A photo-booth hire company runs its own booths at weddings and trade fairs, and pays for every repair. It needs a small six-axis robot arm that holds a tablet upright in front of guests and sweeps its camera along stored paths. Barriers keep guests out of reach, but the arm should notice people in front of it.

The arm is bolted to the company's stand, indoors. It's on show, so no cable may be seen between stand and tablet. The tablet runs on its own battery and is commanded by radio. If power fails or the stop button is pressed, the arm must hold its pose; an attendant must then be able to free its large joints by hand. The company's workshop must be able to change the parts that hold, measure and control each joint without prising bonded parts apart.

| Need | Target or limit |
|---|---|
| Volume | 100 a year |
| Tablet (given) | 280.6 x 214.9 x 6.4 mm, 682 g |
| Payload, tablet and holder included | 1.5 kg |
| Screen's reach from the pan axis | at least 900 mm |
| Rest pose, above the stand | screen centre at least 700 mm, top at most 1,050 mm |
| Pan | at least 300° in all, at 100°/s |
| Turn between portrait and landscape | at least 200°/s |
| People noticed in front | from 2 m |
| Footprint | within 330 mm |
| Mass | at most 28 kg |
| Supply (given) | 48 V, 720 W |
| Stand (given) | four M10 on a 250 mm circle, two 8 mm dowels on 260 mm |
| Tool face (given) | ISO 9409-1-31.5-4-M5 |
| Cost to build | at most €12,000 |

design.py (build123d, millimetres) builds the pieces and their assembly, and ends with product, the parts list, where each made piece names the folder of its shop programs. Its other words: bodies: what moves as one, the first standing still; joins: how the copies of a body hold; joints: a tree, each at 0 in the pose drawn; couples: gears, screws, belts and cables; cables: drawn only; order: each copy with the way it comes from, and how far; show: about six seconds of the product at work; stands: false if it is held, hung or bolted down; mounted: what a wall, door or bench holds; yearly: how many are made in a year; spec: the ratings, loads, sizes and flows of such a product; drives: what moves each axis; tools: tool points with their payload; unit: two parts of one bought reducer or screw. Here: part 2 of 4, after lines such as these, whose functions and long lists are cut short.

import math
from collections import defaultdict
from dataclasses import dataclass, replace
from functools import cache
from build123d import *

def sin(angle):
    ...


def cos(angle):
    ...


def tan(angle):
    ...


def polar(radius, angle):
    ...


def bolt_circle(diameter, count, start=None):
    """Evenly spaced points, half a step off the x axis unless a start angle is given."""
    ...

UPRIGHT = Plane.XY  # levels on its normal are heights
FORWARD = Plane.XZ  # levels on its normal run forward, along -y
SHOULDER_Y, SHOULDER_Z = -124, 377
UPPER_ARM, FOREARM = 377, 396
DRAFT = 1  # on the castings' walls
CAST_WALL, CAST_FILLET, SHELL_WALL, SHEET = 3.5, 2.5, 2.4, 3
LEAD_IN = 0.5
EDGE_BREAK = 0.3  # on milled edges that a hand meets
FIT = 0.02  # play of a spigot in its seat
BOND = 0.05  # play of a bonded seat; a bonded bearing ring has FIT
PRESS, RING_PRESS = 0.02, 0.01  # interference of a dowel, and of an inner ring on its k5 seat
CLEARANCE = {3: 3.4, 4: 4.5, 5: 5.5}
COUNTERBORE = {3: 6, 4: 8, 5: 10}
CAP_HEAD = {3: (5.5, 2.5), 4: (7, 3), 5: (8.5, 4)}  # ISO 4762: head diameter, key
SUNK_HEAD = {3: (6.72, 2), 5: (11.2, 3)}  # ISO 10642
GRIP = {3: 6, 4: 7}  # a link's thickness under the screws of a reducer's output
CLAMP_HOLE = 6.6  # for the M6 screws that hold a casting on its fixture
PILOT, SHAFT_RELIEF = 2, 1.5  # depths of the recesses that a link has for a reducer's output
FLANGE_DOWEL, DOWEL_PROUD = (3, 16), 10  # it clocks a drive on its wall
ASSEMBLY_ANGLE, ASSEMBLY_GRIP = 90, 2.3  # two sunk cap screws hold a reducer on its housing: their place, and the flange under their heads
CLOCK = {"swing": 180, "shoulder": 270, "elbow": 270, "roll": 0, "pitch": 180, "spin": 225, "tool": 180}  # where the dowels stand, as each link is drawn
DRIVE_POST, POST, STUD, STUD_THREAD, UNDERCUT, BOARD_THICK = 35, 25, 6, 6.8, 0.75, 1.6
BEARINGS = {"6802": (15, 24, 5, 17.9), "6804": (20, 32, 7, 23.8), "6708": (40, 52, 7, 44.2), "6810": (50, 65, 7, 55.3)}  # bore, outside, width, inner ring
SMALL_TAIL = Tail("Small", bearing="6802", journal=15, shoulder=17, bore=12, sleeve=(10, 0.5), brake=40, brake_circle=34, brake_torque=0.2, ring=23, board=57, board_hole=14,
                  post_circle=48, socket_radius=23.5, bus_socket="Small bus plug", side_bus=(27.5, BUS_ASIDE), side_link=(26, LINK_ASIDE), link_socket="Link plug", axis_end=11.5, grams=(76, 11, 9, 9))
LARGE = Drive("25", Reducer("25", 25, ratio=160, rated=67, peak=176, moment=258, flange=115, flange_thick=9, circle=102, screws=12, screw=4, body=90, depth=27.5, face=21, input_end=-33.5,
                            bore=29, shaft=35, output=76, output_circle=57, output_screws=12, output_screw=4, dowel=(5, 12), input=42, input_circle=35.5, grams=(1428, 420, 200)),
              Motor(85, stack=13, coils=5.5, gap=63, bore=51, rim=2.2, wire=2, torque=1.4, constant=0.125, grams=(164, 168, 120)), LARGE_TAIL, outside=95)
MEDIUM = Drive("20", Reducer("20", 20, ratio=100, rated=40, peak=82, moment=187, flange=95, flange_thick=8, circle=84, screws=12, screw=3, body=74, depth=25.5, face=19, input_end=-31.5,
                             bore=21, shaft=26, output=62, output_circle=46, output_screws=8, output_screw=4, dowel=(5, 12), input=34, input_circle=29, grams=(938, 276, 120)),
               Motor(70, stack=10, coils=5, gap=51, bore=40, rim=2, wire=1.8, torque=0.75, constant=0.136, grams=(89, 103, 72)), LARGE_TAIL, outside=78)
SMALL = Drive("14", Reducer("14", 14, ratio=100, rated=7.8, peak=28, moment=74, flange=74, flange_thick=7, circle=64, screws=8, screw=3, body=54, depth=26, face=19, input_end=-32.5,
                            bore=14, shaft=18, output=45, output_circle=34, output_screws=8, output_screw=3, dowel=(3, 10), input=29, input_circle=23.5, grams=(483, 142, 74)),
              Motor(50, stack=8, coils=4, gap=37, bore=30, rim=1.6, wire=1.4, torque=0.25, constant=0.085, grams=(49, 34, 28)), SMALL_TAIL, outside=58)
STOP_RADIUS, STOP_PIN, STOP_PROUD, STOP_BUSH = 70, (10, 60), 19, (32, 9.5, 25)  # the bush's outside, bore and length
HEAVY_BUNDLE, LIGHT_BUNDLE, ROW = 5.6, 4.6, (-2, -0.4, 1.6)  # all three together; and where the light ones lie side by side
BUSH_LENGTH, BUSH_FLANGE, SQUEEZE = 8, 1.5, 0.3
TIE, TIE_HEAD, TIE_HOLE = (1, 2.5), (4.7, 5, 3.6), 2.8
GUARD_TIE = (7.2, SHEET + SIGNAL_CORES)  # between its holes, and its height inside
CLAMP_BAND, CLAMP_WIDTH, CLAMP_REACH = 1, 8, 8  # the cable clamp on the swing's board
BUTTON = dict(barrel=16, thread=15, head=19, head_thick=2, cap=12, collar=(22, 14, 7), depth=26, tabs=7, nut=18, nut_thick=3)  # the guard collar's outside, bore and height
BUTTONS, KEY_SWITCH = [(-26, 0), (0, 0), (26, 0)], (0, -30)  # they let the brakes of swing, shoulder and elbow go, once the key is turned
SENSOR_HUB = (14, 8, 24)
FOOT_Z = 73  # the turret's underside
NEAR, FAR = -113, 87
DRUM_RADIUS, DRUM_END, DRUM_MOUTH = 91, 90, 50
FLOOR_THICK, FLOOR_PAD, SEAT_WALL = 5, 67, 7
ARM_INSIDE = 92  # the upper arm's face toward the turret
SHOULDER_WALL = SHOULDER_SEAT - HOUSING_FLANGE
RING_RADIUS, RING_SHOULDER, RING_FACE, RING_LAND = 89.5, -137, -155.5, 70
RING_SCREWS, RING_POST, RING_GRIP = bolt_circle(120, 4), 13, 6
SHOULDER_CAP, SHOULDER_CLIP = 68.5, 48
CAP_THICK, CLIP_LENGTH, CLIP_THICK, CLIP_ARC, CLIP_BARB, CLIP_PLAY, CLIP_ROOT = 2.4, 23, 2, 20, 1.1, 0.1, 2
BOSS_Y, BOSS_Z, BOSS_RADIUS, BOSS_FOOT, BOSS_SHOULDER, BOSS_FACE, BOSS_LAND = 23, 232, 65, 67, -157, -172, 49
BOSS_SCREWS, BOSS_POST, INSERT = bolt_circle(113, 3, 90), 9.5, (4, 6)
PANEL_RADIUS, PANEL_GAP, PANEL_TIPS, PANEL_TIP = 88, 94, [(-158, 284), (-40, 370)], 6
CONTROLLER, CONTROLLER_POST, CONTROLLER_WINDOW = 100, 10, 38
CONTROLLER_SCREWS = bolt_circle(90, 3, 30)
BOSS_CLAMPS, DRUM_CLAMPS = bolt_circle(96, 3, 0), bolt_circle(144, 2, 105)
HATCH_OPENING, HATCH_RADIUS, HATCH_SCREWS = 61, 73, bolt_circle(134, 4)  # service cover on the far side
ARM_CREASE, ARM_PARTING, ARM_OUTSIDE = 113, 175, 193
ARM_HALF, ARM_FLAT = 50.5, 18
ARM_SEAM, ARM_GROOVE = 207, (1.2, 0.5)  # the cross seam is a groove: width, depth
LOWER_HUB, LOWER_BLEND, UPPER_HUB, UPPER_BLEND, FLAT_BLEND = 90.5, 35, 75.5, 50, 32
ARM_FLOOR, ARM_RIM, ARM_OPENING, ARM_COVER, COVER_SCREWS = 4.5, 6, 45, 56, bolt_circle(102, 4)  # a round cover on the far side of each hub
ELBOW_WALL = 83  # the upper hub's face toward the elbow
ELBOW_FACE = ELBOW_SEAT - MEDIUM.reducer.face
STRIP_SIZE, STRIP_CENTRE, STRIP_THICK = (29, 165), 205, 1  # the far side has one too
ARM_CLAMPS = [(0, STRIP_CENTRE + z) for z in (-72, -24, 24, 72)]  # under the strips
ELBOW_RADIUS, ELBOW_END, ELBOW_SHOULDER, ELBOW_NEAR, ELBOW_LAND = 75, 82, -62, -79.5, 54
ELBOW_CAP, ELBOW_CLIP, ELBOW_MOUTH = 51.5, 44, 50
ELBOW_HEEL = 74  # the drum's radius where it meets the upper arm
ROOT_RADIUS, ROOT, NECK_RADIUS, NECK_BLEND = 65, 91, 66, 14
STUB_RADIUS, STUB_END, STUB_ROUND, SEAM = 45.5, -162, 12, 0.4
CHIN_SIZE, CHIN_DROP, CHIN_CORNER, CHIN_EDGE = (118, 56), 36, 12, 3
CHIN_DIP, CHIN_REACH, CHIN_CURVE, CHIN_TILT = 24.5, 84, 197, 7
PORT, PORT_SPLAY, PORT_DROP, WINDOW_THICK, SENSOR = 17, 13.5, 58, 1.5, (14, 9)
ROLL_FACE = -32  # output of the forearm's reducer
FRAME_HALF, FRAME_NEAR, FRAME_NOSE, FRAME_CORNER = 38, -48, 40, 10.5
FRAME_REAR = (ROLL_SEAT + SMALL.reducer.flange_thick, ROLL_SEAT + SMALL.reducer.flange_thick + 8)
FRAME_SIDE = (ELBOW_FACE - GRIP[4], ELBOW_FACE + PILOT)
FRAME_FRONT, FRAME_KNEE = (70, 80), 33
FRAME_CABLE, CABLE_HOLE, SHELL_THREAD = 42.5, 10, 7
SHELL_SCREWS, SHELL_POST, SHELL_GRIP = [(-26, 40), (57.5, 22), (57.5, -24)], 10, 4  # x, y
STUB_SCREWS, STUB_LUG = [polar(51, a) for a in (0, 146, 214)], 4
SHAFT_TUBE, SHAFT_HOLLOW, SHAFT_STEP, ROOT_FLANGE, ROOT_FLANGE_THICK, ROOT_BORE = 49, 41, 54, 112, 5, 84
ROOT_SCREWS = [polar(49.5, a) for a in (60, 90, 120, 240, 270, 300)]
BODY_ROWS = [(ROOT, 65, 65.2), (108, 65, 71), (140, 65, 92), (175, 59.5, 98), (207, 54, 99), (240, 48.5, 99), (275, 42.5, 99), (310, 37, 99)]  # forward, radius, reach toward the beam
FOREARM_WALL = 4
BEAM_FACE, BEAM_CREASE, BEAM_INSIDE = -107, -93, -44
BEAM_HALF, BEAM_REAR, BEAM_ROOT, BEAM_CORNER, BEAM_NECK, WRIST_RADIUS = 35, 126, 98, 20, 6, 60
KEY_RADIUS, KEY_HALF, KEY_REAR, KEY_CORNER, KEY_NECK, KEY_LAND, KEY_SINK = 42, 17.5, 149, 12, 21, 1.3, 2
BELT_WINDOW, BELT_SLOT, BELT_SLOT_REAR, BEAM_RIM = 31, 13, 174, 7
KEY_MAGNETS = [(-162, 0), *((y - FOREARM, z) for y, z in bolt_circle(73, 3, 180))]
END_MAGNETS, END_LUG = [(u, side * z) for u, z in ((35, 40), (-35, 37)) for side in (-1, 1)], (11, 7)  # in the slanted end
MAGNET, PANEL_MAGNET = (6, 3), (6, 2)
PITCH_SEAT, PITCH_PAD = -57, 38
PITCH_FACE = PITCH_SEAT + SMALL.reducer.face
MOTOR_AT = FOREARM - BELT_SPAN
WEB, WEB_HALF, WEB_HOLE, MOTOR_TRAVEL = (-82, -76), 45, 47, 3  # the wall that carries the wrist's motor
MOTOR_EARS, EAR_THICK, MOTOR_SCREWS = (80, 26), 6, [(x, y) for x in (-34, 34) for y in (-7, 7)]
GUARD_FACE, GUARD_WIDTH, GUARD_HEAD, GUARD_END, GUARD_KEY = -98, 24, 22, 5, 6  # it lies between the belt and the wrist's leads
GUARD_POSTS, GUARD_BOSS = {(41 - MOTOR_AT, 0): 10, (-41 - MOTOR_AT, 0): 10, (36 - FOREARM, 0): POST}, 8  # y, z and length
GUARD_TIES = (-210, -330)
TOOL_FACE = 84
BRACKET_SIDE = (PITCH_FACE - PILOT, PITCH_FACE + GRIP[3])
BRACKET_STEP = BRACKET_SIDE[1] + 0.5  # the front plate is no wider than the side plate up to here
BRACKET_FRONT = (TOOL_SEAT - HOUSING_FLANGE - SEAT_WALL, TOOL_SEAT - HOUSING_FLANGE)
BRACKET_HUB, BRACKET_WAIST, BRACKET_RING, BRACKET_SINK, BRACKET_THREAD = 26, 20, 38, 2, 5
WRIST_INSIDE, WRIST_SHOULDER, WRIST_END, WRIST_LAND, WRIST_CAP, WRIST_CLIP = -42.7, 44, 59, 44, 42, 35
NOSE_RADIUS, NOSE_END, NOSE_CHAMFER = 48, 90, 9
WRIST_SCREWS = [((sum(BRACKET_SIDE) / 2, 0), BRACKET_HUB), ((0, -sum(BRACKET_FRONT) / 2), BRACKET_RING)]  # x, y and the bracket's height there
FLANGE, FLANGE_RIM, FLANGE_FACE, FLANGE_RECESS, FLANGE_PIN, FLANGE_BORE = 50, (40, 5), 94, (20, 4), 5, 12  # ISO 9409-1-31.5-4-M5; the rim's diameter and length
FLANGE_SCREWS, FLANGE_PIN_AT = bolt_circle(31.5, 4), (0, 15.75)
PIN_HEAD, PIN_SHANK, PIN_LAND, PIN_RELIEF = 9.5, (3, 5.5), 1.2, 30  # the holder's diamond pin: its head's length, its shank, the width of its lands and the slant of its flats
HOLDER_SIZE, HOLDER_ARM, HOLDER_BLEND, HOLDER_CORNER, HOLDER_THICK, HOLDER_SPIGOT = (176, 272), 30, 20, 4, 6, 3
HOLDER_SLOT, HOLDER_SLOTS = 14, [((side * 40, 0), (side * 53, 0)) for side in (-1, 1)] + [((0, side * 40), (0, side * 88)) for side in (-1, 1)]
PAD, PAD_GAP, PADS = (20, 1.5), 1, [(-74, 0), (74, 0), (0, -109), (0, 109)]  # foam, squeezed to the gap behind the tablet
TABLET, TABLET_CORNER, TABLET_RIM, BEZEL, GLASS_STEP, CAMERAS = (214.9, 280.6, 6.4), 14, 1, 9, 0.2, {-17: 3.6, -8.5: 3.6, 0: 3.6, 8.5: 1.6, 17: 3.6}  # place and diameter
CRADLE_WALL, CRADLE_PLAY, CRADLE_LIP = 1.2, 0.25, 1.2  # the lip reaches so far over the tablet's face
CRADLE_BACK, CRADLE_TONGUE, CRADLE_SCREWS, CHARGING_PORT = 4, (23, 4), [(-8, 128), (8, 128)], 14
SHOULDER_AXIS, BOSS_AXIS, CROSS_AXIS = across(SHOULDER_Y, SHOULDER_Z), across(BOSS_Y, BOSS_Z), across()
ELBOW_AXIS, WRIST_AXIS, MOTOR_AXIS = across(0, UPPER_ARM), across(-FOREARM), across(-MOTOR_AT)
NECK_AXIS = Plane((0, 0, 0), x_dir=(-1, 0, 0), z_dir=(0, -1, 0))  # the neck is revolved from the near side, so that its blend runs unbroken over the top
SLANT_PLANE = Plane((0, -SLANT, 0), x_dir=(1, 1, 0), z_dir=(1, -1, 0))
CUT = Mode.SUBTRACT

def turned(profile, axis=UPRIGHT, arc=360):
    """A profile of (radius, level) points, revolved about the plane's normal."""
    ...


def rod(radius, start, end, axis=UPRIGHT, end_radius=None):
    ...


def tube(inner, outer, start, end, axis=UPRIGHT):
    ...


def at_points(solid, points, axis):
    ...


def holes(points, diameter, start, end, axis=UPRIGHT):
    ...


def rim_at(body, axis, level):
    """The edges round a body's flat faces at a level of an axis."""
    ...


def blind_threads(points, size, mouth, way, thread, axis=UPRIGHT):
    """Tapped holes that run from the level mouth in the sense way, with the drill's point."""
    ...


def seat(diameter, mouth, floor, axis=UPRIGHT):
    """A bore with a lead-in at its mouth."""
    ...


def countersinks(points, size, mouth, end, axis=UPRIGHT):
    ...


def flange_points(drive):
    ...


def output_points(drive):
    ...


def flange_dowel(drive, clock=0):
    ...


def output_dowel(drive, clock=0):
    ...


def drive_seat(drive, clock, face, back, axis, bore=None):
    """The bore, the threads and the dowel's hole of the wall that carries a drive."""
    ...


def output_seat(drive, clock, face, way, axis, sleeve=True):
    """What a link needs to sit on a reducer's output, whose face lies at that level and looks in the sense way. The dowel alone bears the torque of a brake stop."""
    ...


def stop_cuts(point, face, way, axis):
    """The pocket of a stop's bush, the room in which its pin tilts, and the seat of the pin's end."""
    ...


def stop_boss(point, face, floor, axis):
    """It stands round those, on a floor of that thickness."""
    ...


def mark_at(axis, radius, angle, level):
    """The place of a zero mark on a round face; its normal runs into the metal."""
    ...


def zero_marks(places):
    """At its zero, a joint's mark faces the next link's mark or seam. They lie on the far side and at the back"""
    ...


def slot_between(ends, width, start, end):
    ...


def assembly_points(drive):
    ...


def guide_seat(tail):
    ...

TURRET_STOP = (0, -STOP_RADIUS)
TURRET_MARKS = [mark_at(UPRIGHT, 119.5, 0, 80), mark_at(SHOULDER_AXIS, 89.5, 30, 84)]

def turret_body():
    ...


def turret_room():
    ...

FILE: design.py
def make_turret():
    inside = NEAR + SEAT_WALL
    with BuildPart() as turret:
        add(turret_body())
        add(turret_room(), mode=CUT)
        add(drive_seat(LARGE, CLOCK["swing"], FOOT_Z, FOOT_Z + SEAT_WALL, UPRIGHT), mode=CUT)
        add(stop_cuts(TURRET_STOP, FOOT_Z, 1, UPRIGHT), mode=CUT)
        add(drive_seat(LARGE, CLOCK["shoulder"], SHOULDER_WALL, SHOULDER_WALL - SEAT_WALL, SHOULDER_AXIS), mode=CUT)
        add([rod(DRUM_MOUTH, NEAR, inside, SHOULDER_AXIS), *holes(RING_SCREWS, 4, NEAR, inside, SHOULDER_AXIS)], mode=CUT)
        add([rod(CONTROLLER_WINDOW, NEAR, inside, BOSS_AXIS), *holes(CONTROLLER_SCREWS, 3, NEAR, inside, BOSS_AXIS), *holes(BOSS_SCREWS, CLEARANCE[3], NEAR, inside, BOSS_AXIS)], mode=CUT)
        add([rod(HATCH_OPENING, FAR, FAR - SEAT_WALL, BOSS_AXIS), *holes(HATCH_SCREWS, 3, FAR, FAR - SEAT_WALL, BOSS_AXIS)], mode=CUT)
        add([*holes(BOSS_CLAMPS, CLAMP_HOLE, NEAR, inside, BOSS_AXIS), *holes(DRUM_CLAMPS, CLAMP_HOLE, NEAR, SHOULDER_WALL, SHOULDER_AXIS), *zero_marks(TURRET_MARKS)], mode=CUT)
    return turret.part


def clip_collar(radius, face, way):
    """The ring behind a shell's end face that a cap's clips reach through."""
    end = face + way * CLIP_LENGTH
    return turned([(radius + LEAD_IN, face), (radius + SHELL_WALL, face), (radius + SHELL_WALL, end), (radius, end), (radius, face + way * LEAD_IN)], CROSS_AXIS)


def make_cap(radius, collar_radius):
    """z = 0 lies on the shell; four tapered clips reach down through its collar, and let go over ramps of 45 degrees."""
    outer, inner, catch = collar_radius - CLIP_PLAY, collar_radius - CLIP_PLAY - CLIP_THICK, CLIP_PLAY - CLIP_LENGTH
    barb, crest, tip = collar_radius + CLIP_BARB, -CLIP_LENGTH - CLIP_BARB, outer - 0.55 * CLIP_THICK
    clip = [(inner, -CLIP_ROOT), (inner - CLIP_ROOT, 0), (outer, 0), (outer, catch), (barb, crest), (barb, crest - 0.6), (outer - 0.1, crest - 3.6), (tip, crest - 3.6), (tip, catch)]
    with BuildPart() as cap:
        Cylinder(radius, CAP_THICK, align=(Align.CENTER, Align.CENTER, Align.MIN))
        chamfer(cap.edges().sort_by(Axis.Z)[-1], 0.8)
        add([turned(clip, UPRIGHT.rotated((0, 0, a - CLIP_ARC / 2)), CLIP_ARC) for a in range(45, 360, 90)])
    return cap.part


def make_shoulder_ring():
    w = SHELL_WALL
    with BuildPart() as ring:
        add(turned([(RING_RADIUS, NEAR), (RING_RADIUS, RING_SHOULDER), (RING_LAND, RING_FACE), (SHOULDER_CLIP + 1, RING_FACE), (SHOULDER_CLIP + 1, RING_FACE + w),
                    (RING_LAND - 1, RING_FACE + w), (RING_RADIUS - w, RING_SHOULDER + 1), (RING_RADIUS - w, NEAR)], CROSS_AXIS))
        add(clip_collar(SHOULDER_CLIP, RING_FACE, 1))
        add(holes(RING_SCREWS, RING_POST, RING_FACE, NEAR, CROSS_AXIS))
        add(holes(RING_SCREWS, COUNTERBORE[4], RING_FACE, NEAR - RING_GRIP, CROSS_AXIS), mode=CUT)
        add(holes(RING_SCREWS, CLEARANCE[4], RING_FACE, NEAR, CROSS_AXIS), mode=CUT)
    return ring.part


BOSS_SEAT = NEAR - SHEET


def make_boss():
    w = SHELL_WALL
    skin = [(BOSS_FOOT, BOSS_SEAT), (BOSS_FOOT, BOSS_SEAT - 1), (BOSS_RADIUS, BOSS_SEAT - 3), (BOSS_RADIUS, BOSS_SHOULDER), (BOSS_LAND, BOSS_FACE), (0, BOSS_FACE)]
    with BuildPart() as boss:
        add(turned([*skin, (0, BOSS_FACE + w), (BOSS_LAND - 1, BOSS_FACE + w), (BOSS_RADIUS - w, BOSS_SHOULDER + 1), (BOSS_RADIUS - w, BOSS_SEAT)], CROSS_AXIS))
        with BuildSketch(CROSS_AXIS.offset(BOSS_SEAT)):
            with PolarLocations(math.hypot(*BOSS_SCREWS[0]) + 3, 3, start_angle=90):
                SlotCenterToCenter(6, BOSS_POST)
        extrude(amount=BOSS_FACE - BOSS_SEAT)
        add(turned([(0, BOSS_SEAT), *skin], CROSS_AXIS), mode=Mode.INTERSECT)
        add(holes(BOSS_SCREWS, INSERT[0], BOSS_SEAT, BOSS_SEAT - INSERT[1] - 2, CROSS_AXIS), mode=CUT)
    return boss.part


def make_side_panel():
    """Drawn about the boss's centre."""
    front, top = [(y - BOSS_Y, z - BOSS_Z) for y, z in PANEL_TIPS]
    lower, upper = [math.degrees(math.atan2(z, y) + side * math.acos((PANEL_RADIUS - PANEL_TIP) / math.hypot(y, z))) for (y, z), side in ((front, 1), (top, -1))]
    on_tip = lambda tip, angle: Vector(tip) + Vector(polar(PANEL_TIP, angle))
    with BuildPart() as panel:
        with BuildSketch():
            with BuildLine():
                ThreePointArc(polar(PANEL_RADIUS, lower), (PANEL_RADIUS, 0), polar(PANEL_RADIUS, upper))
                Polyline(polar(PANEL_RADIUS, upper), on_tip(top, upper), on_tip(front, 90))
                ThreePointArc(on_tip(front, 90), on_tip(front, 180), on_tip(front, lower))
                Line(on_tip(front, lower), polar(PANEL_RADIUS, lower))
            make_face()
            with Locations((SHOULDER_Y - BOSS_Y, SHOULDER_Z - BOSS_Z)):
                Circle(PANEL_GAP, mode=CUT)
            Circle(CONTROLLER / 2, mode=CUT)
            with Locations(*BOSS_SCREWS):
                Circle(CLEARANCE[3] / 2, mode=CUT)
        extrude(amount=SHEET)
    return panel.part


def make_service_cover():
    with BuildPart() as cover:
        with BuildSketch():
            Circle(HATCH_RADIUS)
            with Locations(*HATCH_SCREWS):
                Circle(CLEARANCE[3] / 2, mode=CUT)
            with Locations(*BUTTONS, KEY_SWITCH):
                Circle(BUTTON["barrel"] / 2 + 0.1, mode=CUT)
        extrude(amount=SHEET)
    return cover.part


# ---------------------------------------------------------------- upper arm
def hub_arcs(hub, half, blend, hub_angle=None):
    """A hub and its blends into the bar, as three-point arcs. hub_angle: where the hub's arc ends on a wider outline that this one is lofted to."""
    angle = math.degrees(math.asin((half + blend) / (hub + blend)))
    on_hub = lambda a: (hub * sin(a), hub * cos(a))
    on_blend = lambda a: (half + blend - blend * sin(a), (hub + blend) * cos(angle) - blend * cos(a))
    middle = (angle + 90) / 2
    arcs = [(on_hub, hub_angle, angle), (on_blend, angle, 90)] if hub_angle else [(on_blend, angle, middle), (on_blend, middle, 90)]
    right = [[curve(a), curve((a + b) / 2), curve(b)] for curve, a, b in arcs]
    left = [[(-y, z) for y, z in arc[::-1]] for arc in right[::-1]]
    return [*left, [left[-1][-1], (0, -hub), right[0][0]], *right]


def arm_outline(x, inset, flat=False):
    """Both hubs and the bar between them; flat: with the narrow bar of the inner face."""
    def end(hub, blend):
        if flat:
            return hub_arcs(hub - inset, ARM_FLAT, FLAT_BLEND, math.degrees(math.asin((ARM_HALF + blend) / (hub + blend))))
        return hub_arcs(hub - inset, ARM_HALF - inset, blend + inset)

    lower, upper = end(LOWER_HUB, LOWER_BLEND), [[(-y, UPPER_ARM - z) for y, z in arc] for arc in end(UPPER_HUB, UPPER_BLEND)]
    edges = [Edge.make_three_point_arc(*arc) for arc in lower + upper] + [Edge.make_line(a[-1][-1], b[0][0]) for a, b in ((lower, upper), (upper, lower))]
    return Plane.YZ.offset(x).from_local_coords(Face(Wire(edges)))  # every arc stays an edge, and is lofted to its own


def arm_inset(x):
    """How far the outline at x lies inside the widest one. Past the crease the hubs have twice the draft."""
    return x - ARM_PARTING if x > ARM_PARTING else (ARM_PARTING - x + max(ARM_CREASE - x, 0)) * tan(DRAFT)


@cache
def arm_skin(wall=0):
    """The outside, eight-sided in the bar; with a wall, the room in it."""
    floor = ARM_INSIDE + ARM_FLOOR * bool(wall)
    crease, parting, top = ARM_CREASE + wall / 2, ARM_PARTING - 0.6 * wall, ARM_OUTSIDE - wall
    with BuildPart() as skin:
        loft([arm_outline(floor, arm_inset(floor) + wall, flat=True), arm_outline(crease, arm_inset(crease) + wall),
              arm_outline(parting, wall), arm_outline(top, arm_inset(top) + 1.6 * wall)], ruled=True)
    return skin.part


def arm_groove():
    """The cross seam: a V round the bar, which runs out at the edges of the inner face."""
    width, depth = ARM_GROOVE
    rise = (ARM_HALF - arm_inset(ARM_CREASE) - ARM_FLAT) / (ARM_CREASE - ARM_INSIDE)
    half = [(ARM_INSIDE - 2, ARM_FLAT - 2 * rise), *((x, ARM_HALF - arm_inset(x)) for x in (ARM_CREASE, ARM_PARTING, ARM_OUTSIDE))]
    with BuildPart() as groove:
        with Locations((ARM_CREASE, 0, ARM_SEAM)):
            Box(2 * ARM_OUTSIDE, 3 * ARM_HALF, 2 * width)
        for z, grow in ((-width, depth), (0, -depth), (width, depth)):
            with BuildSketch(Plane.XY.offset(ARM_SEAM + z)):
                Polygon(*[(x, -y) for x, y in half], *half[::-1], align=None)
                offset(amount=grow, kind=Kind.INTERSECTION)
        loft(ruled=True, mode=CUT)
    return groove.part


ARM_BACK = ARM_INSIDE + PILOT + GRIP[4]
ARM_PAD = LARGE.reducer.output / 2 + 2
ARM_STOP = (0, STOP_RADIUS)
ARM_HUBS = (CROSS_AXIS, ELBOW_AXIS)
ELBOW_BOSS = UPPER_HUB - arm_inset(ARM_INSIDE) - 0.1
ARM_MARKS = [mark_at(CROSS_AXIS, 89, 30, 98), mark_at(ELBOW_AXIS, 74, 0, 87)]


@cache
def arm_body():
    with BuildPart() as body:
        add(arm_skin())
        add(arm_groove(), mode=CUT)
        add(rod(ELBOW_BOSS - 0.2, ELBOW_WALL, ARM_INSIDE, ELBOW_AXIS, ELBOW_BOSS))
    return body.part


@cache
def arm_room():
    """With the openings under the covers."""
    with BuildPart() as room:
        add(arm_skin(CAST_WALL))
        fillet(rim_at(room, CROSS_AXIS, ARM_INSIDE + ARM_FLOOR).sort_by(SortBy.LENGTH).filter_by(GeomType.CIRCLE)[-1], CAST_FILLET)
        add(rod(ARM_PAD + 8, ARM_INSIDE + ARM_FLOOR - 1, ARM_BACK, CROSS_AXIS, ARM_PAD), mode=CUT)
        add(stop_boss(ARM_STOP, ARM_INSIDE, ARM_FLOOR, CROSS_AXIS), mode=CUT)
        add(rod(ELBOW_BOSS - 8, ELBOW_WALL + SEAT_WALL, ARM_INSIDE + ARM_FLOOR + 1, ELBOW_AXIS, ELBOW_BOSS - 5))
        fillet(rim_at(room, CROSS_AXIS, ELBOW_WALL + SEAT_WALL), CAST_FILLET)
        for hub in ARM_HUBS:
            add(rod(ARM_COVER + 3, ARM_OUTSIDE - ARM_RIM, ARM_OUTSIDE, hub, ARM_COVER + 9), mode=CUT)
            add(rod(ARM_OPENING, ARM_OUTSIDE - ARM_RIM, ARM_OUTSIDE, hub))
    return room.part


def make_upper_arm():
    with BuildPart() as arm:
        add(arm_body())
        add(arm_room(), mode=CUT)
        add(output_seat(LARGE, CLOCK["shoulder"], ARM_INSIDE + PILOT, 1, CROSS_AXIS), mode=CUT)
        add(stop_cuts(ARM_STOP, ARM_INSIDE, 1, CROSS_AXIS), mode=CUT)
        add(drive_seat(MEDIUM, CLOCK["elbow"], ELBOW_WALL, ELBOW_WALL + SEAT_WALL, ELBOW_AXIS), mode=CUT)
        for hub in ARM_HUBS:
            add(holes(COVER_SCREWS, 3, ARM_OUTSIDE, ARM_OUTSIDE - ARM_RIM, hub), mode=CUT)
        add([*holes(ARM_CLAMPS, CLAMP_HOLE, ARM_INSIDE, ARM_OUTSIDE, CROSS_AXIS), *zero_marks(ARM_MARKS)], mode=CUT)
    return arm.part


def make_strip():
    with BuildPart() as strip:
        with BuildSketch():
            RectangleRounded(*STRIP_SIZE, 4)
        extrude(amount=STRIP_THICK)
    return strip.part


def make_arm_cover():  # on the far side
    with BuildPart() as cover:
        with BuildSketch():
            Circle(ARM_COVER)
            with Locations(*COVER_SCREWS):
                Circle(CLEARANCE[3] / 2, mode=CUT)
        extrude(amount=SHEET)
    return cover.part


# ---------------------------------------------------------------- elbow
CHIN = Rot(CHIN_DIP, 0, 0)
CHIN_FRONT = CHIN * Rot(-CHIN_TILT, 0, 0) * Pos(0, CHIN_CURVE - CHIN_REACH, 0)
PORTS = [CHIN_FRONT * Rot(0, 0, a) * Pos(0, -CHIN_CURVE, -PORT_DROP) * Rot(90, 0, 0) for a in (-PORT_SPLAY, PORT_SPLAY)]
PORT_FLOOR = 0.3 + WINDOW_THICK


def frame_outline():
    """The frame from above: rear wall, side wall, and the front wall round the bearing."""
    (rear, rear_in), (side_in, side), (front_in, front) = FRAME_REAR, FRAME_SIDE, FRAME_FRONT
    outside = [(FRAME_NEAR, rear_in), (FRAME_NEAR, rear), (side, rear), (side, FRAME_KNEE), (FRAME_NOSE, front), (-FRAME_NOSE, front), (-FRAME_NOSE, front_in)]
    inside = [(FRAME_NOSE - 6, front_in), (side_in, FRAME_KNEE), (side_in, rear_in)]
    with BuildSketch() as outline:
        Polygon(*[(x, -s) for x, s in outside + inside][::-1], align=None)
        fillet([v for v in outline.vertices() if any(math.dist((v.X, -v.Y), corner) < 0.01 for corner in inside)], FRAME_CORNER)
    return outline.sketch


def make_elbow_frame():
    with BuildPart() as frame:
        extrude(frame_outline(), amount=FRAME_HALF, both=True)
        add(output_seat(MEDIUM, CLOCK["elbow"], ELBOW_FACE, -1, CROSS_AXIS), mode=CUT)
        add(drive_seat(SMALL, CLOCK["roll"], *FRAME_REAR, FORWARD, SMALL.reducer.body + FIT), mode=CUT)
        add([*holes(STUB_SCREWS, 3, *FRAME_REAR, FORWARD), *holes([(FRAME_CABLE, 0)], CABLE_HOLE, FRAME_REAR[0], FRAME_REAR[1] + 3, FORWARD)], mode=CUT)
        add(seat(BEARINGS["6810"][1] + FIT, FRAME_FRONT[1], FRAME_FRONT[0] - 3, FORWARD), mode=CUT)  # no floor: the reducer alone holds the shaft along its axis
        for way in (-1, 1):
            add(blind_threads(SHELL_SCREWS, 3, way * FRAME_HALF, -way, SHELL_THREAD), mode=CUT)
    return frame.part


def chin(wall):
    with BuildPart() as lip:
        with BuildSketch(CHIN * FORWARD):
            with Locations((0, -CHIN_DROP)):
                RectangleRounded(CHIN_SIZE[0] - 2 * wall, CHIN_SIZE[1] - 2 * wall, CHIN_CORNER - wall)
        extrude(amount=CHIN_REACH + 30)
        add(CHIN_FRONT * rod(CHIN_CURVE - wall, -CHIN_CURVE, CHIN_CURVE), mode=Mode.INTERSECT)
        if not wall:
            fillet(max(lip.faces().filter_by(GeomType.CYLINDER), key=lambda f: f.area).edges(), CHIN_EDGE)
    return lip.part

@cache
def elbow_skin(wall=0):
    """Drum, neck and chin; with a wall, the room in them."""
    k = 0.4 * wall
    with BuildPart() as skin:
        add(turned([(0, ELBOW_NEAR + wall), (ELBOW_LAND - k, ELBOW_NEAR + wall), (ELBOW_RADIUS - wall, ELBOW_SHOULDER + k), (ELBOW_HEEL - wall, ELBOW_END - wall), (0, ELBOW_END - wall)], CROSS_AXIS))
        add(rod(NECK_RADIUS - wall, 0, ROOT - 1, NECK_AXIS, ROOT_RADIUS - wall))
        if not wall:
            neck = [e for e in skin.edges() if e.geom_type not in (GeomType.CIRCLE, GeomType.LINE)]
            fillet(neck, NECK_BLEND)
        add(chin(wall))
    return skin.part


def screw_post(point, foot, way):
    """A post that stands on a frame's edge, and the counterbored hole in it."""
    return (holes([point], SHELL_POST, way * foot, way * 90),
            [*holes([point], CLEARANCE[3], way * foot, way * 90), *holes([point], COUNTERBORE[3] + 0.4, way * (foot + SHELL_GRIP), way * 90)])


def shell_half(skin, room, posts, way):
    """A two-piece cover, still whole, with the posts of its upper (1) or lower (-1) half; the caller splits it."""
    with BuildPart() as half:
        add(room)
        add([solid for post, _ in posts for solid in post], mode=CUT)
        hollow = half.part
        add(skin, mode=Mode.REPLACE)
        add(hollow, mode=CUT)
        for _, cuts in posts:
            for cut in cuts:
                add(cut, mode=CUT)
    return half.part


def make_elbow_shell(way):
    with BuildPart() as shell:
        add(shell_half(elbow_skin(), elbow_skin(SHELL_WALL), [screw_post(p, FRAME_HALF, way) for p in SHELL_SCREWS], way))
        add(rod(ELBOW_CLIP + 1, ELBOW_NEAR, ELBOW_NEAR + 5, CROSS_AXIS), mode=CUT)
        add(clip_collar(ELBOW_CLIP, ELBOW_NEAR, 1))
        add(rod(ELBOW_MOUTH, ELBOW_END - 5, ELBOW_END, CROSS_AXIS), mode=CUT)
        add(rod(STUB_RADIUS + 0.3, FRAME_REAR[0], STUB_END, FORWARD), mode=CUT)
        split(bisect_by=Plane.XY.offset(way * SEAM / 2), keep=Keep.TOP if way > 0 else Keep.BOTTOM)
        if way < 0:
            floor = -PORT_FLOOR - SENSOR[1]
            add([port * rod(PORT / 2 + 1.8, -1, floor - 1.6) for port in PORTS])
            add([port * turned([(0, 1), (PORT / 2 + 0.1, 1), (PORT / 2 + 0.1, -PORT_FLOOR), (SENSOR[0] / 2 + 0.1, -PORT_FLOOR), (SENSOR[0] / 2 + 0.1, floor), (4, floor), (4, floor - 2), (0, floor - 2)])
                 for port in PORTS], mode=CUT)
    return shell.part


def make_stub():
    mouth = FRAME_REAR[0]
    with BuildPart() as stub:
        add(rod(STUB_RADIUS, mouth, STUB_END, FORWARD))
        fillet(stub.edges().filter_by(GeomType.CIRCLE).sort_by(Axis.Y)[-1], STUB_ROUND)
        add(stub_groove(), mode=CUT)
        with BuildSketch(FORWARD.offset(mouth)):
            for x, z in STUB_SCREWS:
                with Locations(Rot(0, 0, math.degrees(math.atan2(z, x))) * Pos(math.hypot(x, z) - 4, 0)):
                    SlotCenterToCenter(8, 10)
            with Locations(*STUB_SCREWS):
                Circle(CLEARANCE[3] / 2, mode=CUT)
        extrude(amount=-STUB_LUG)
        add(stub_room(SHELL_WALL), mode=CUT)
    return stub.part


def stub_room(wall):
    with BuildPart() as room:
        add(rod(STUB_RADIUS - wall, FRAME_REAR[0], STUB_END + wall, FORWARD))
        fillet(room.edges().filter_by(GeomType.CIRCLE).sort_by(Axis.Y)[-1], STUB_ROUND - wall)
    return room.part


def stub_groove():
    """It carries the shells' seam on round the stub."""
    with BuildPart() as groove:
        with Locations((0, -STUB_END + 1, 0)):
            Box(2 * STUB_RADIUS + 2, FRAME_REAR[0] - STUB_END - 10, SEAM, align=(Align.CENTER, Align.MAX, Align.CENTER))
        add(stub_room(SEAM), mode=CUT)
    return groove.part


def make_port_window():
    with BuildPart() as window:
        with BuildSketch():
            Circle(PORT / 2)
        extrude(amount=WINDOW_THICK)
    return window.part


SPIGOT_END, SPIGOT_POSTS = ROOT + PILOT, bolt_circle(SMALL_TAIL.post_circle, 3, 0)  # they carry the board of the wrist's motor


def roll_shaft_outside():
    """From the reducer's output to the spigot in the forearm."""
    bore, _, width, _ = BEARINGS["6810"]
    start, journal, flange, spigot = ROLL_FACE - PILOT, FRAME_FRONT[1] - width, ROOT - ROOT_FLANGE_THICK, (ROOT_BORE - FIT) / 2
    return [(SHAFT_TUBE / 2, start), (SHAFT_TUBE / 2, journal - 2), ((bore - FIT) / 2, journal - 0.5), ((bore - FIT) / 2, FRAME_FRONT[1]), (SHAFT_STEP / 2, FRAME_FRONT[1]), (SHAFT_STEP / 2, flange),
            (ROOT_FLANGE / 2, flange), (ROOT_FLANGE / 2, ROOT), (spigot, ROOT), (spigot, SPIGOT_END - 0.3), (spigot - 0.3, SPIGOT_END)]


def make_roll_shaft():
    with BuildPart() as shaft:
        add(turned([(0, ROLL_FACE - PILOT), *roll_shaft_outside(), (0, SPIGOT_END)], FORWARD))
        add(seat(SHAFT_HOLLOW, SPIGOT_END, ROLL_FACE + GRIP[3], FORWARD), mode=CUT)
        add(output_seat(SMALL, CLOCK["roll"], ROLL_FACE, 1, FORWARD), mode=CUT)
        add(holes(ROOT_SCREWS, CLEARANCE[4], ROOT - ROOT_FLANGE_THICK, ROOT, FORWARD), mode=CUT)
        add(blind_threads(SPIGOT_POSTS, 3, SPIGOT_END, -1, STUD_THREAD, FORWARD), mode=CUT)
    return shaft.part


# ---------------------------------------------------------------- forearm
FOREARM_MARKS = [mark_at(FORWARD, ROOT_RADIUS, 0, ROOT + 4), mark_at(WRIST_AXIS, WRIST_RADIUS, 180, BEAM_INSIDE - 4)]
GUARD_FEET = {point: GUARD_FACE + SHEET + length for point, length in GUARD_POSTS.items()}


def egg(forward, radius, reach):
    """A section of the forearm's body: round on the far side, drawn out toward the beam."""
    with BuildSketch(FORWARD.offset(forward)) as section:
        with BuildLine():
            Spline([((radius if cos(a) > 0 else reach) * cos(a), radius * sin(a)) for a in range(0, 360, 15)], periodic=True)
        make_face()
    return section.sketch.face()


def keyhole(x, radius, half, rear, corner, neck):
    """The beam's outline: a bar with a round head about the wrist."""
    with BuildSketch(Plane.YZ.offset(x)) as outline:
        Polygon((-FOREARM, -half), (-rear, -half), (-rear + half * tan(2 * DRAFT), 0), (-rear, half), (-FOREARM, half), align=None)
        fillet([v for v in outline.vertices() if abs(v.X + rear) < 0.001], corner)
        with Locations((-FOREARM, 0)):
            Circle(radius)
        fillet([v for v in outline.vertices() if abs(abs(v.Y) - half) < 0.001 and v.X < radius - FOREARM], neck)
    return outline.sketch.face()


def key_outline(x, grow):
    return keyhole(x, KEY_RADIUS + grow, KEY_HALF + grow, KEY_REAR - grow, KEY_CORNER + grow, KEY_NECK - grow)


def beam_outline(x, rear, wall=0):
    return keyhole(x, WRIST_RADIUS - wall, BEAM_HALF - wall, rear + wall, BEAM_CORNER - wall, BEAM_NECK + wall)


@cache
def forearm_body(wall=0):
    with BuildPart() as body:
        loft([egg(s, r - wall, reach - 1.3 * wall) for s, r, reach in BODY_ROWS])
    return body.part


@cache
def forearm_skin(wall=0):
    """Body and beam; with a wall, the room in them."""
    face = key_outline(BEAM_FACE + BEAM_RIM, KEY_LAND + 3) if wall else key_outline(BEAM_FACE, KEY_LAND)
    with BuildPart() as skin:
        add(forearm_body(wall))
        split(bisect_by=SLANT_PLANE, keep=Keep.BOTTOM)
        loft([face, beam_outline(BEAM_CREASE + 0.4 * wall, BEAM_REAR, wall), beam_outline(BEAM_INSIDE - wall, BEAM_ROOT, wall)], ruled=True)
    return skin.part


def belt_opening(x):
    with BuildSketch(Plane.YZ.offset(x)) as outline:
        with Locations((-(FOREARM + BELT_SLOT_REAR) / 2, 0)):
            RectangleRounded(FOREARM - BELT_SLOT_REAR, 2 * BELT_SLOT, 8)
        with Locations((-FOREARM, 0)):
            Circle(BELT_WINDOW)
    return outline.sketch.face()


def web_hole(x, grow=0):
    with BuildSketch(MOTOR_AXIS.offset(x)) as outline:
        SlotCenterToCenter(MOTOR_TRAVEL, WEB_HOLE + 2 * grow)
    return outline.sketch.face()


def wrist_recess():
    inside = WRIST_RADIUS - CAST_WALL
    return turned([(0, PITCH_SEAT), (PITCH_PAD + 1, PITCH_SEAT), (PITCH_PAD + 5, PITCH_SEAT - 2.5), (inside - 2, PITCH_SEAT - 2.5), (inside, PITCH_SEAT - 0.5), (inside, BEAM_INSIDE + 5), (0, BEAM_INSIDE + 5)], WRIST_AXIS)


@cache
def forearm_room():
    with BuildPart() as room:
        add(forearm_skin(FOREARM_WALL))
        split(bisect_by=FORWARD.offset(ROOT + SEAT_WALL))
        fillet(rim_at(room, FORWARD, ROOT + SEAT_WALL), CAST_FILLET)
        add(rod(WRIST_RADIUS + 1, PITCH_SEAT - SEAT_WALL, BEAM_INSIDE, WRIST_AXIS), mode=CUT)
        with Locations((sum(WEB) / 2, -MOTOR_AT, 0)):
            Box(WEB[1] - WEB[0], 2 * WEB_HALF, 2 * ROOT_RADIUS, mode=CUT)
        for point, foot in GUARD_FEET.items():
            add(holes([point], GUARD_BOSS, foot, foot + 7, CROSS_AXIS), mode=CUT)
        with BuildSketch(SLANT_PLANE):  # lugs for the end panel's magnets
            with Locations(*[(u, z + math.copysign(10, z)) for u, z in END_MAGNETS]):
                SlotCenterToCenter(20, END_LUG[0], rotation=90)
        extrude(amount=-END_LUG[1], mode=CUT)
        extrude(web_hole(WEB[0]), amount=WEB[1] - WEB[0], dir=(1, 0, 0))
        extrude(belt_opening(BEAM_FACE + BEAM_RIM), amount=BEAM_RIM + 5, dir=(-1, 0, 0))
    return room.part


def motor_slots(x):
    with BuildSketch(MOTOR_AXIS.offset(x)) as slots:
        with Locations(*MOTOR_SCREWS):
            SlotCenterToCenter(MOTOR_TRAVEL, 5)
    return slots.sketch


def make_forearm():
    floor = BEAM_FACE + KEY_SINK
    with BuildPart() as arm:
        add(forearm_skin())
        add(forearm_room(), mode=CUT)
        add(wrist_recess(), mode=CUT)
        add([seat(ROOT_BORE, ROOT, ROOT + SEAT_WALL, FORWARD), *holes(ROOT_SCREWS, 4, ROOT, ROOT + SEAT_WALL, FORWARD)], mode=CUT)
        add(drive_seat(SMALL, CLOCK["pitch"], PITCH_SEAT, PITCH_SEAT - SEAT_WALL, WRIST_AXIS, SMALL.reducer.body + FIT), mode=CUT)
        extrude(motor_slots(WEB[0]), amount=WEB[1] - WEB[0], mode=CUT)
        extrude(key_outline(floor, 0.2), amount=KEY_SINK, dir=(-1, 0, 0), mode=CUT)
        add(holes(KEY_MAGNETS, MAGNET[0] + BOND, floor, floor + MAGNET[1], CROSS_AXIS), mode=CUT)
        r = (MAGNET[0] + BOND) / 2
        add(at_points(turned([(0, 0), (r, 0), (r, -MAGNET[1]), (0, -MAGNET[1] - r / tan(59))], SLANT_PLANE), END_MAGNETS, SLANT_PLANE), mode=CUT)
        for point, foot in GUARD_FEET.items():
            add(blind_threads([point], 3, foot, 1, STUD_THREAD, CROSS_AXIS), mode=CUT)
        add(zero_marks(FOREARM_MARKS), mode=CUT)
    return arm.part


def guard_blank():
    """With holes for the ties, and for a key to reach the motor's screws."""
    with BuildPart() as blank:
        with BuildSketch():
            with Locations((max(GUARD_POSTS)[0] + GUARD_END, 0)):
                RectangleRounded(FOREARM + max(GUARD_POSTS)[0] + GUARD_END, GUARD_WIDTH, GUARD_END, align=(Align.MAX, Align.CENTER))
            with Locations((-FOREARM, 0)):
                Circle(GUARD_HEAD)
            with Locations(*[(y - MOTOR_AT, z) for y, z in MOTOR_SCREWS]):
                Circle(GUARD_KEY / 2, mode=CUT)
            with Locations(*[(y, side * GUARD_TIE[0] / 2) for y in GUARD_TIES for side in (-1, 1)]):
                Circle(TIE_HOLE / 2, mode=CUT)
        extrude(amount=SHEET)
    return blank.part


def make_cable_guard():
    """The leads lie on its face z = 0."""
    with BuildPart() as guard:
        add(guard_blank())
        add(countersinks(GUARD_POSTS, 3, 0, SHEET), mode=CUT)
        add(holes([(-FOREARM, 0)], guide_seat(SMALL_TAIL), 0, SHEET), mode=CUT)
    return guard.part


def make_keyhole_panel():
    """Its underside, with the magnets' pockets, is up."""
    with BuildPart() as panel:
        extrude(Plane.YZ.to_local_coords(key_outline(0, 0)), amount=SHEET, dir=(0, 0, 1))
        add(holes(KEY_MAGNETS, PANEL_MAGNET[0] + BOND, SHEET, SHEET - PANEL_MAGNET[1]), mode=CUT)
    return panel.part


def make_end_panel():
    """It follows the body's slanted end, and stops short of the beam. Its underside, with the magnets' pockets, is up."""
    outline = SLANT_PLANE.to_local_coords(section(forearm_body(0.8), SLANT_PLANE))
    with BuildPart() as panel:
        with BuildSketch():
            add(outline)
            with Locations(((BEAM_INSIDE + 0.5) * math.sqrt(2), 0)):
                Rectangle(100, 200, align=(Align.MAX, Align.CENTER), mode=CUT)
        extrude(amount=SHEET)
        add(holes(END_MAGNETS, PANEL_MAGNET[0] + BOND, SHEET, SHEET - PANEL_MAGNET[1]), mode=CUT)
    return panel.part


# ---------------------------------------------------------------- wrist
def bracket_side():
    with BuildSketch(CROSS_AXIS.offset(BRACKET_SIDE[0])) as outline:
        Polygon((0, -BRACKET_HUB), (0, BRACKET_HUB), (-10, BRACKET_HUB), (-40, BRACKET_WAIST), (-BRACKET_FRONT[1], BRACKET_WAIST), (-BRACKET_FRONT[1], -BRACKET_WAIST), (-40, -BRACKET_WAIST), (-10, -BRACKET_HUB), align=None)
        Circle(BRACKET_HUB)
    return outline.sketch.face()


def bracket_front():
    with BuildSketch(FORWARD.offset(BRACKET_FRONT[0])) as outline:
        Rectangle(-BRACKET_SIDE[0], 2 * BRACKET_WAIST, align=(Align.MAX, Align.CENTER))
        Circle(BRACKET_RING)
        fillet([v for v in outline.vertices() if abs(math.hypot(v.X, v.Y) - BRACKET_RING) < 0.01], FRAME_CORNER)
    return outline.sketch.face()


def make_wrist_bracket():
    with BuildPart() as bracket:
        extrude(bracket_front(), amount=SEAT_WALL, dir=(0, -1, 0))
        with Locations((BRACKET_STEP, 0, 0)):
            with Locations((0, 0, -BRACKET_RING - BRACKET_WAIST), (0, 0, BRACKET_RING + BRACKET_WAIST)):
                Box(BRACKET_RING, 2 * BRACKET_FRONT[1], 2 * BRACKET_RING, align=(Align.MAX, Align.CENTER, Align.CENTER), mode=CUT)
        extrude(bracket_side(), amount=BRACKET_SIDE[1] - BRACKET_SIDE[0], dir=(1, 0, 0))
        add(output_seat(SMALL, CLOCK["pitch"], PITCH_FACE, 1, CROSS_AXIS), mode=CUT)
        add(holes(output_points(SMALL), COUNTERBORE[3], BRACKET_SIDE[1], BRACKET_SIDE[1] - BRACKET_SINK, CROSS_AXIS), mode=CUT)
        add(drive_seat(SMALL, CLOCK["spin"], BRACKET_FRONT[1], BRACKET_FRONT[0], FORWARD), mode=CUT)
        for point, height in WRIST_SCREWS:
            for way in (-1, 1):
                add(blind_threads([point], 3, way * height, -way, BRACKET_THREAD), mode=CUT)
    return bracket.part


def wrist_skin(wall=0):
    k = 0.4 * wall
    with BuildPart() as skin:
        add(turned([(0, -NOSE_RADIUS - 2), (WRIST_RADIUS - wall, -NOSE_RADIUS - 2), (WRIST_RADIUS - wall, WRIST_SHOULDER - k), (WRIST_LAND - k, WRIST_END - wall), (0, WRIST_END - wall)], CROSS_AXIS))
        add(turned([(0, 0), (NOSE_RADIUS - 6 - wall, 0), (NOSE_RADIUS - wall, 30), (NOSE_RADIUS - wall, NOSE_END - NOSE_CHAMFER - k), (NOSE_RADIUS - NOSE_CHAMFER - k, NOSE_END - wall), (0, NOSE_END - wall)], FORWARD))
        split(bisect_by=Plane.YZ.offset(WRIST_INSIDE + wall))
    return skin.part


def make_wrist_shell(way):
    with BuildPart() as shell:
        add(shell_half(wrist_skin(), wrist_skin(SHELL_WALL), [screw_post(p, height, way) for p, height in WRIST_SCREWS], way))
        add(rod(WRIST_CLIP + 1, WRIST_END, WRIST_END - 5, CROSS_AXIS), mode=CUT)
        add(clip_collar(WRIST_CLIP, WRIST_END, -1))
        add(rod(SMALL.reducer.body / 2 + 1.2, WRIST_INSIDE, BRACKET_SIDE[0] + 0.2, CROSS_AXIS), mode=CUT)
        add(rod(FLANGE / 2 + 1.2, NOSE_END - 5, NOSE_END, FORWARD), mode=CUT)
        split(bisect_by=Plane.XY.offset(way * SEAM / 2), keep=Keep.TOP if way > 0 else Keep.BOTTOM)
    return shell.part


FLANGE_MARKS = [mark_at(UPRIGHT, FLANGE_RIM[0] / 2, 0, FLANGE_FACE - TOOL_FACE - 2)]


def make_tool_flange():
    """z = 0 lies on the reducer's output."""
    face, r, rim = FLANGE_FACE - TOOL_FACE, FLANGE / 2, FLANGE_RIM[0] / 2
    shoulder = face - FLANGE_RIM[1]
    with BuildPart() as flange:
        add(turned([(0, -PILOT), (r, -PILOT), (r, shoulder), (rim, shoulder), (rim, face - LEAD_IN), (rim - LEAD_IN, face), (0, face)]))
        add(output_seat(SMALL, CLOCK["tool"], 0, 1, UPRIGHT, sleeve=False), mode=CUT)
        add([slot_between([(x, y), (1.5 * x, 1.5 * y)], COUNTERBORE[3], GRIP[3], face) for x, y in output_points(SMALL)], mode=CUT)  # the heads' seats open through the rim
        add([seat(FLANGE_RECESS[0], face, face - FLANGE_RECESS[1]), rod(FLANGE_BORE / 2, 0, face)], mode=CUT)
        add([*holes(FLANGE_SCREWS, 5, 0, face), *holes([FLANGE_PIN_AT], FLANGE_PIN + FIT, 0, face), *zero_marks(FLANGE_MARKS)], mode=CUT)
    return flange.part


def holder_outline():
    with BuildSketch() as outline:
        SlotOverall(HOLDER_SIZE[0], HOLDER_ARM)
        RectangleRounded(HOLDER_ARM, HOLDER_SIZE[1], HOLDER_CORNER)
        fillet([v for v in outline.vertices() if abs(abs(v.X) - abs(v.Y)) < 0.001], HOLDER_BLEND)
    return outline.sketch


HOLDER_THREADS = [(side * x, side * y) for side in (1, -1) for x, y in CRADLE_SCREWS]


def make_holder():
    """z = 0 lies on the tool flange."""
    spigot = (FLANGE_RECESS[0] - FIT) / 2
    with BuildPart() as holder:
        extrude(holder_outline(), amount=HOLDER_THICK)
        add([slot_between(ends, HOLDER_SLOT, 0, HOLDER_THICK) for ends in HOLDER_SLOTS], mode=CUT)
        chamfer(holder.faces().filter_by(Plane.XY).edges(), EDGE_BREAK)
        add(rod(spigot, 0, -HOLDER_SPIGOT))
        chamfer(rim_at(holder, UPRIGHT, -HOLDER_SPIGOT), EDGE_BREAK)
        add(countersinks(FLANGE_SCREWS, 5, HOLDER_THICK, 0), mode=CUT)
        add(holes([FLANGE_PIN_AT], PIN_SHANK[0] - PRESS, 0, HOLDER_THICK), mode=CUT)
        add(holes(HOLDER_THREADS, 3, 0, HOLDER_THICK), mode=CUT)
    return holder.part


def tablet_outline(grow, level):
    with BuildSketch(Plane.XY.offset(level)) as outline:
        RectangleRounded(TABLET[0] + 2 * grow, TABLET[1] + 2 * grow, TABLET_CORNER + grow)
    return outline.sketch


def make_cradle():
    """Half of the rim, a channel that slides over one end of the tablet and is screwed to the holder's back; z = 0 lies on the tool flange.
    The two halves meet in a seam at the tablet's middle"""
    outside, face, back = CRADLE_PLAY + CRADLE_WALL, HOLDER_THICK + PAD_GAP + TABLET[2], HOLDER_THICK + PAD_GAP - 2 * CRADLE_PLAY
    (tongue, thick), end = CRADLE_TONGUE, TABLET[1] / 2 + CRADLE_PLAY + CRADLE_WALL
    with BuildPart() as cradle:
        extrude(tablet_outline(outside, back - CRADLE_WALL), amount=face - back + 2 * CRADLE_WALL)
        chamfer(cradle.edges().group_by(Axis.Z)[-1], 0.4)
        extrude(tablet_outline(CRADLE_PLAY, back), amount=face - back, mode=CUT)
        extrude(tablet_outline(-CRADLE_LIP, face), amount=CRADLE_WALL, mode=CUT)
        extrude(tablet_outline(-CRADLE_BACK, back), amount=-CRADLE_WALL, mode=CUT)
        split(bisect_by=Plane((0, CRADLE_PLAY / 2, 0), z_dir=(0, 1, 0)))
        with BuildSketch(Plane.YZ):  # the tongue hooks round the end of the holder's arm
            Polygon((end, back), (end - outside - CRADLE_BACK, back), (end - outside - CRADLE_BACK, 0), (end - tongue, 0), (end - tongue, -thick), (end - thick, -thick), (end, 0), align=None)
        extrude(amount=HOLDER_ARM / 2, both=True)
        add(holes(CRADLE_SCREWS, CLEARANCE[3], 0, -thick), mode=CUT)
        with BuildSketch(Plane((0, end, (face + back) / 2), x_dir=(1, 0, 0), z_dir=(0, -1, 0))):  # it passes a USB-C plug's 12.35 x 6.5 moulding
            RectangleRounded(CHARGING_PORT, face - back, 2.5)
        extrude(amount=outside, mode=CUT)
    return cradle.part


# ---------------------------------------------------------------- bought parts
ON_FLOOR = (Align.CENTER, Align.CENTER, Align.MIN)


def hex_socket(key, top, depth):
    with BuildPart() as socket:
        with BuildSketch(Plane.XY.offset(top)):
            RegularPolygon(key / 2, 6, major_radius=False)
        extrude(amount=-depth)
    return socket.part


def shank(size, length):
    return [(0, -length), (0.38 * size, -length), (size / 2, 0.12 * size - length)]


def make_cap_screw(size, length):
    head, key = CAP_HEAD[size]
    with BuildPart() as screw:
        add(turned([*shank(size, length), (size / 2, 0), (head / 2, 0), (head / 2, 0.9 * size), (head / 2 - 0.25, size), (0, size)]))
        add(hex_socket(key, size, 0.55 * size), mode=CUT)
    return screw.part


def make_sunk_screw(size, length):
    head, key = SUNK_HEAD[size]
    with BuildPart() as screw:
        add(turned([*shank(size, length), (size / 2, (size - head) / 2), (head / 2, 0), (0, 0)]))
        add(hex_socket(key, 0, 0.4 * size), mode=CUT)
    return screw.part


def make_button_screw(size, length):
    with BuildPart() as screw:
        add(turned([*shank(size, length), (size / 2, 0), (0.95 * size, 0), (0.95 * size, 0.55 * size), (0, 0.55 * size)]))
        fillet(screw.edges().filter_by(GeomType.CIRCLE).sort_by(Axis.Z)[-1], 0.46 * size)
        add(hex_socket(2, 0.55 * size, 0.35 * size), mode=CUT)
    return screw.part


def make_set_screw(size, length):
    with BuildPart() as screw:
        add(turned([*shank(size, length), (size / 2, 0), (0, 0)]))
        add(hex_socket(size / 2, 0, 0.6 * size), mode=CUT)
    return screw.part


def make_dowel(diameter, length):
    with BuildPart() as dowel:
        Cylinder(diameter / 2, length, align=ON_FLOOR)
        chamfer(dowel.edges().filter_by(GeomType.CIRCLE), diameter / 10)
    return dowel.part


def make_diamond_pin():
    """Its head stands on z = 0, and keeps two lands on the x axis; the thinner shank above it is round."""
    corner = math.sqrt(FLANGE_PIN ** 2 - PIN_LAND ** 2) / 2 + PIN_LAND / 2 / tan(PIN_RELIEF)
    with BuildPart() as pin:
        Cylinder(FLANGE_PIN / 2, PIN_HEAD, align=ON_FLOOR)
        chamfer(rim_at(pin, UPRIGHT, 0), LEAD_IN)
        with BuildSketch():
            Circle(FLANGE_PIN)
            Polygon((corner, 0), (0, corner * tan(PIN_RELIEF)), (-corner, 0), (0, -corner * tan(PIN_RELIEF)), align=None, mode=CUT)
        extrude(amount=PIN_HEAD, mode=CUT)
        add(rod(PIN_SHANK[0] / 2, PIN_HEAD, PIN_HEAD + PIN_SHANK[1]))
        chamfer(rim_at(pin, UPRIGHT, PIN_HEAD + PIN_SHANK[1]), EDGE_BREAK)
    return pin.part


def make_disc(diameter, thick):
    with BuildPart() as disc:
        Cylinder(diameter / 2, thick, align=ON_FLOOR)
        chamfer(disc.edges().filter_by(GeomType.CIRCLE), 0.15)
    return disc.part


def make_ring(bore, outside, start, end):
    with BuildPart() as ring:
        add(tube(bore / 2, outside / 2, start, end))
    return ring.part


def make_inner_ring(code):
    bore, _, width, ring = BEARINGS[code]
    with BuildPart() as inner:
        add(tube(bore / 2, ring / 2, 0, width))
        chamfer(inner.edges().filter_by(GeomType.CIRCLE).group_by(SortBy.RADIUS)[0], 0.3)
    return inner.part


def make_outer_ring(code):
    _, outside, width, ring = BEARINGS[code]
    with BuildPart() as outer:
        add(tube(ring / 2 + 0.25, outside / 2, 0, width))
        chamfer(outer.edges().filter_by(GeomType.CIRCLE).group_by(SortBy.RADIUS)[-1], 0.3)
    return outer.part


def make_standoff(length):
    with BuildPart() as standoff:
        Cylinder(3.25, length, align=ON_FLOOR)
        chamfer(standoff.edges().filter_by(GeomType.CIRCLE), 0.44)
        with BuildSketch():
            RegularPolygon(5.5 / 2, 6, major_radius=False, rotation=30)
        extrude(amount=length, mode=Mode.INTERSECT)
        add(turned([*shank(3, STUD), (1.5, -UNDERCUT), (1.175, -UNDERCUT), (1.175, 0), (0, 0)]))
        add(rod(1.5, length, length - STUD), mode=CUT)
    return standoff.part


def make_bush(tail, cable):
    """It is split, and grips the cores in the mouth of a sleeve, which lies on z = 0."""
    outside, wall = tail.sleeve
    shank_radius, flange = (outside + SQUEEZE) / 2 - wall, outside / 2 + 1
    with BuildPart() as bush:
        add(turned([(cable / 2, -BUSH_LENGTH), (shank_radius - 0.5, -BUSH_LENGTH), (shank_radius, 1 - BUSH_LENGTH), (shank_radius, 0), (flange, 0), (flange, BUSH_FLANGE), (cable / 2, BUSH_FLANGE)]))
    return bush.part


def make_cable_tie(span, top):
    """Drawn shut through a plate, whose underside is z = 0, and over the cores, which run along x."""
    thick, width = TIE
    with BuildPart() as tie:
        with BuildSketch(Plane.YZ):
            with Locations((0, top / 2)):
                RectangleRounded(span + thick, top + 2 * thick, thick + 0.3)
                RectangleRounded(span - thick, top, 0.3, mode=CUT)
        extrude(amount=width / 2, both=True)
        with Locations((0, 0, top + thick / 2)):
            Box(*TIE_HEAD, align=ON_FLOOR)
    return tie.part


CLAMP_EYE = (-CLAMP_REACH, HEAVY_BUNDLE / 2 + CLAMP_BAND)  # y, z


def make_cable_clamp():
    """Drawn shut; the cores run along x."""
    with BuildPart() as clamp:
        with BuildSketch(Plane.YZ):
            with Locations((-CLAMP_REACH, 0)):
                Rectangle(CLAMP_REACH + CLAMP_WIDTH / 2, 2 * CLAMP_BAND, align=(Align.MIN, Align.MIN))
            with Locations(CLAMP_EYE):
                Circle(HEAVY_BUNDLE / 2 + CLAMP_BAND)
                Circle(HEAVY_BUNDLE / 2, mode=CUT)
        extrude(amount=CLAMP_WIDTH / 2, both=True)
        add(rod(CLEARANCE[3] / 2, 0, 2 * CLAMP_BAND), mode=CUT)
    return clamp.part


def switch_body(head):
    """A panel switch with two solder tabs; its head, a profile from the rim to the axis, lies on z = 0."""
    r = BUTTON["barrel"] / 2
    with BuildPart() as switch:
        add(turned([(0, -BUTTON["depth"]), (r - 1, -BUTTON["depth"]), (r - 1, -BUTTON["thread"]), (r, -BUTTON["thread"]), (r, 0), *head]))
        with Locations((0, 0, -BUTTON["depth"] - BUTTON["tabs"])):
            with GridLocations(r / 2, 1, 2, 1):
                Box(0.5, 2.8, BUTTON["tabs"], align=ON_FLOOR)
    return switch.part


def make_button():
    """The cap lies deep in a guard collar, where only a fingertip reaches it. It springs back, and is drawn in one with the body"""
    (outside, bore, height), top, cap = BUTTON["collar"], BUTTON["head_thick"], BUTTON["cap"] / 2
    return switch_body([(outside / 2, 0), (outside / 2, height - 0.8), (outside / 2 - 0.8, height), (bore / 2, height), (bore / 2, top), (cap, top), (cap, top + 1), (0, top + 1)])


def make_key_switch():
    """With the key drawn, which it can be only when off; the lock's barrel is drawn in one with the body"""
    head, top, barrel = BUTTON["head"] / 2, BUTTON["head_thick"], BUTTON["cap"] / 2
    with BuildPart() as switch:
        add(switch_body([(head, 0), (head, top - 0.8), (head - 0.8, top), (barrel, top), (barrel, top + 0.3), (0, top + 0.3)]))
        with Locations((0, 0, top)):
            Box(1.5, barrel, 2 * barrel, mode=CUT)
    return switch.part


def make_button_nut():
    with BuildPart() as nut:
        add(hex_socket(BUTTON["nut"], -SHEET, BUTTON["nut_thick"]))
        add(rod(BUTTON["barrel"] / 2 + 0.04, -SHEET, -SHEET - BUTTON["nut_thick"]), mode=CUT)
    return nut.part


def make_sensor_hub():
    with BuildPart() as hub:
        Box(*SENSOR_HUB, align=(Align.MIN, Align.MAX, Align.CENTER))
    return hub.part


def make_reducer_housing(drive):
    unit = drive.reducer
    body, top, bore, well = unit.body / 2, unit.face - 3, unit.shaft / 2 + 0.45, unit.output / 2 + 0.45
    with BuildPart() as case:
        add(turned([(bore, -unit.depth), (body - 0.8, -unit.depth), (body, 0.8 - unit.depth), (body, 0), (unit.flange / 2, 0), (unit.flange / 2, unit.flange_thick),
                    (body, unit.flange_thick), (body, top - 0.8), (body - 0.8, top), (well, top), (well, 2), (bore, 2)]))
        add(holes(flange_points(drive), unit.screw + 0.5, 0, unit.flange_thick), mode=CUT)
        add(holes(flange_dowel(drive), FLANGE_DOWEL[0] + FIT, 0, unit.flange_thick), mode=CUT)
        add(holes(assembly_points(drive), CLEARANCE[3], 0, ASSEMBLY_GRIP), mode=CUT)
        add(holes(assembly_points(drive), COUNTERBORE[3], ASSEMBLY_GRIP, unit.flange_thick), mode=CUT)
    return case.part


def make_reducer_output(drive):
    unit = drive.reducer
    bore, r = unit.shaft / 2 + 0.45, unit.output / 2
    with BuildPart() as disc:
        add(turned([(bore, 2.3), (r, 2.3), (r, unit.face - 0.5), (r - 0.5, unit.face), (bore + 2, unit.face), (bore + 2, unit.face - 1), (bore, unit.face - 1)]))
        add(holes(output_points(drive), unit.output_screw, unit.face, unit.face - 1.5 * unit.output_screw), mode=CUT)
        add(holes(output_dowel(drive), unit.dowel[0] + FIT, unit.face, unit.face - unit.dowel[1] / 2), mode=CUT)
    return disc.part
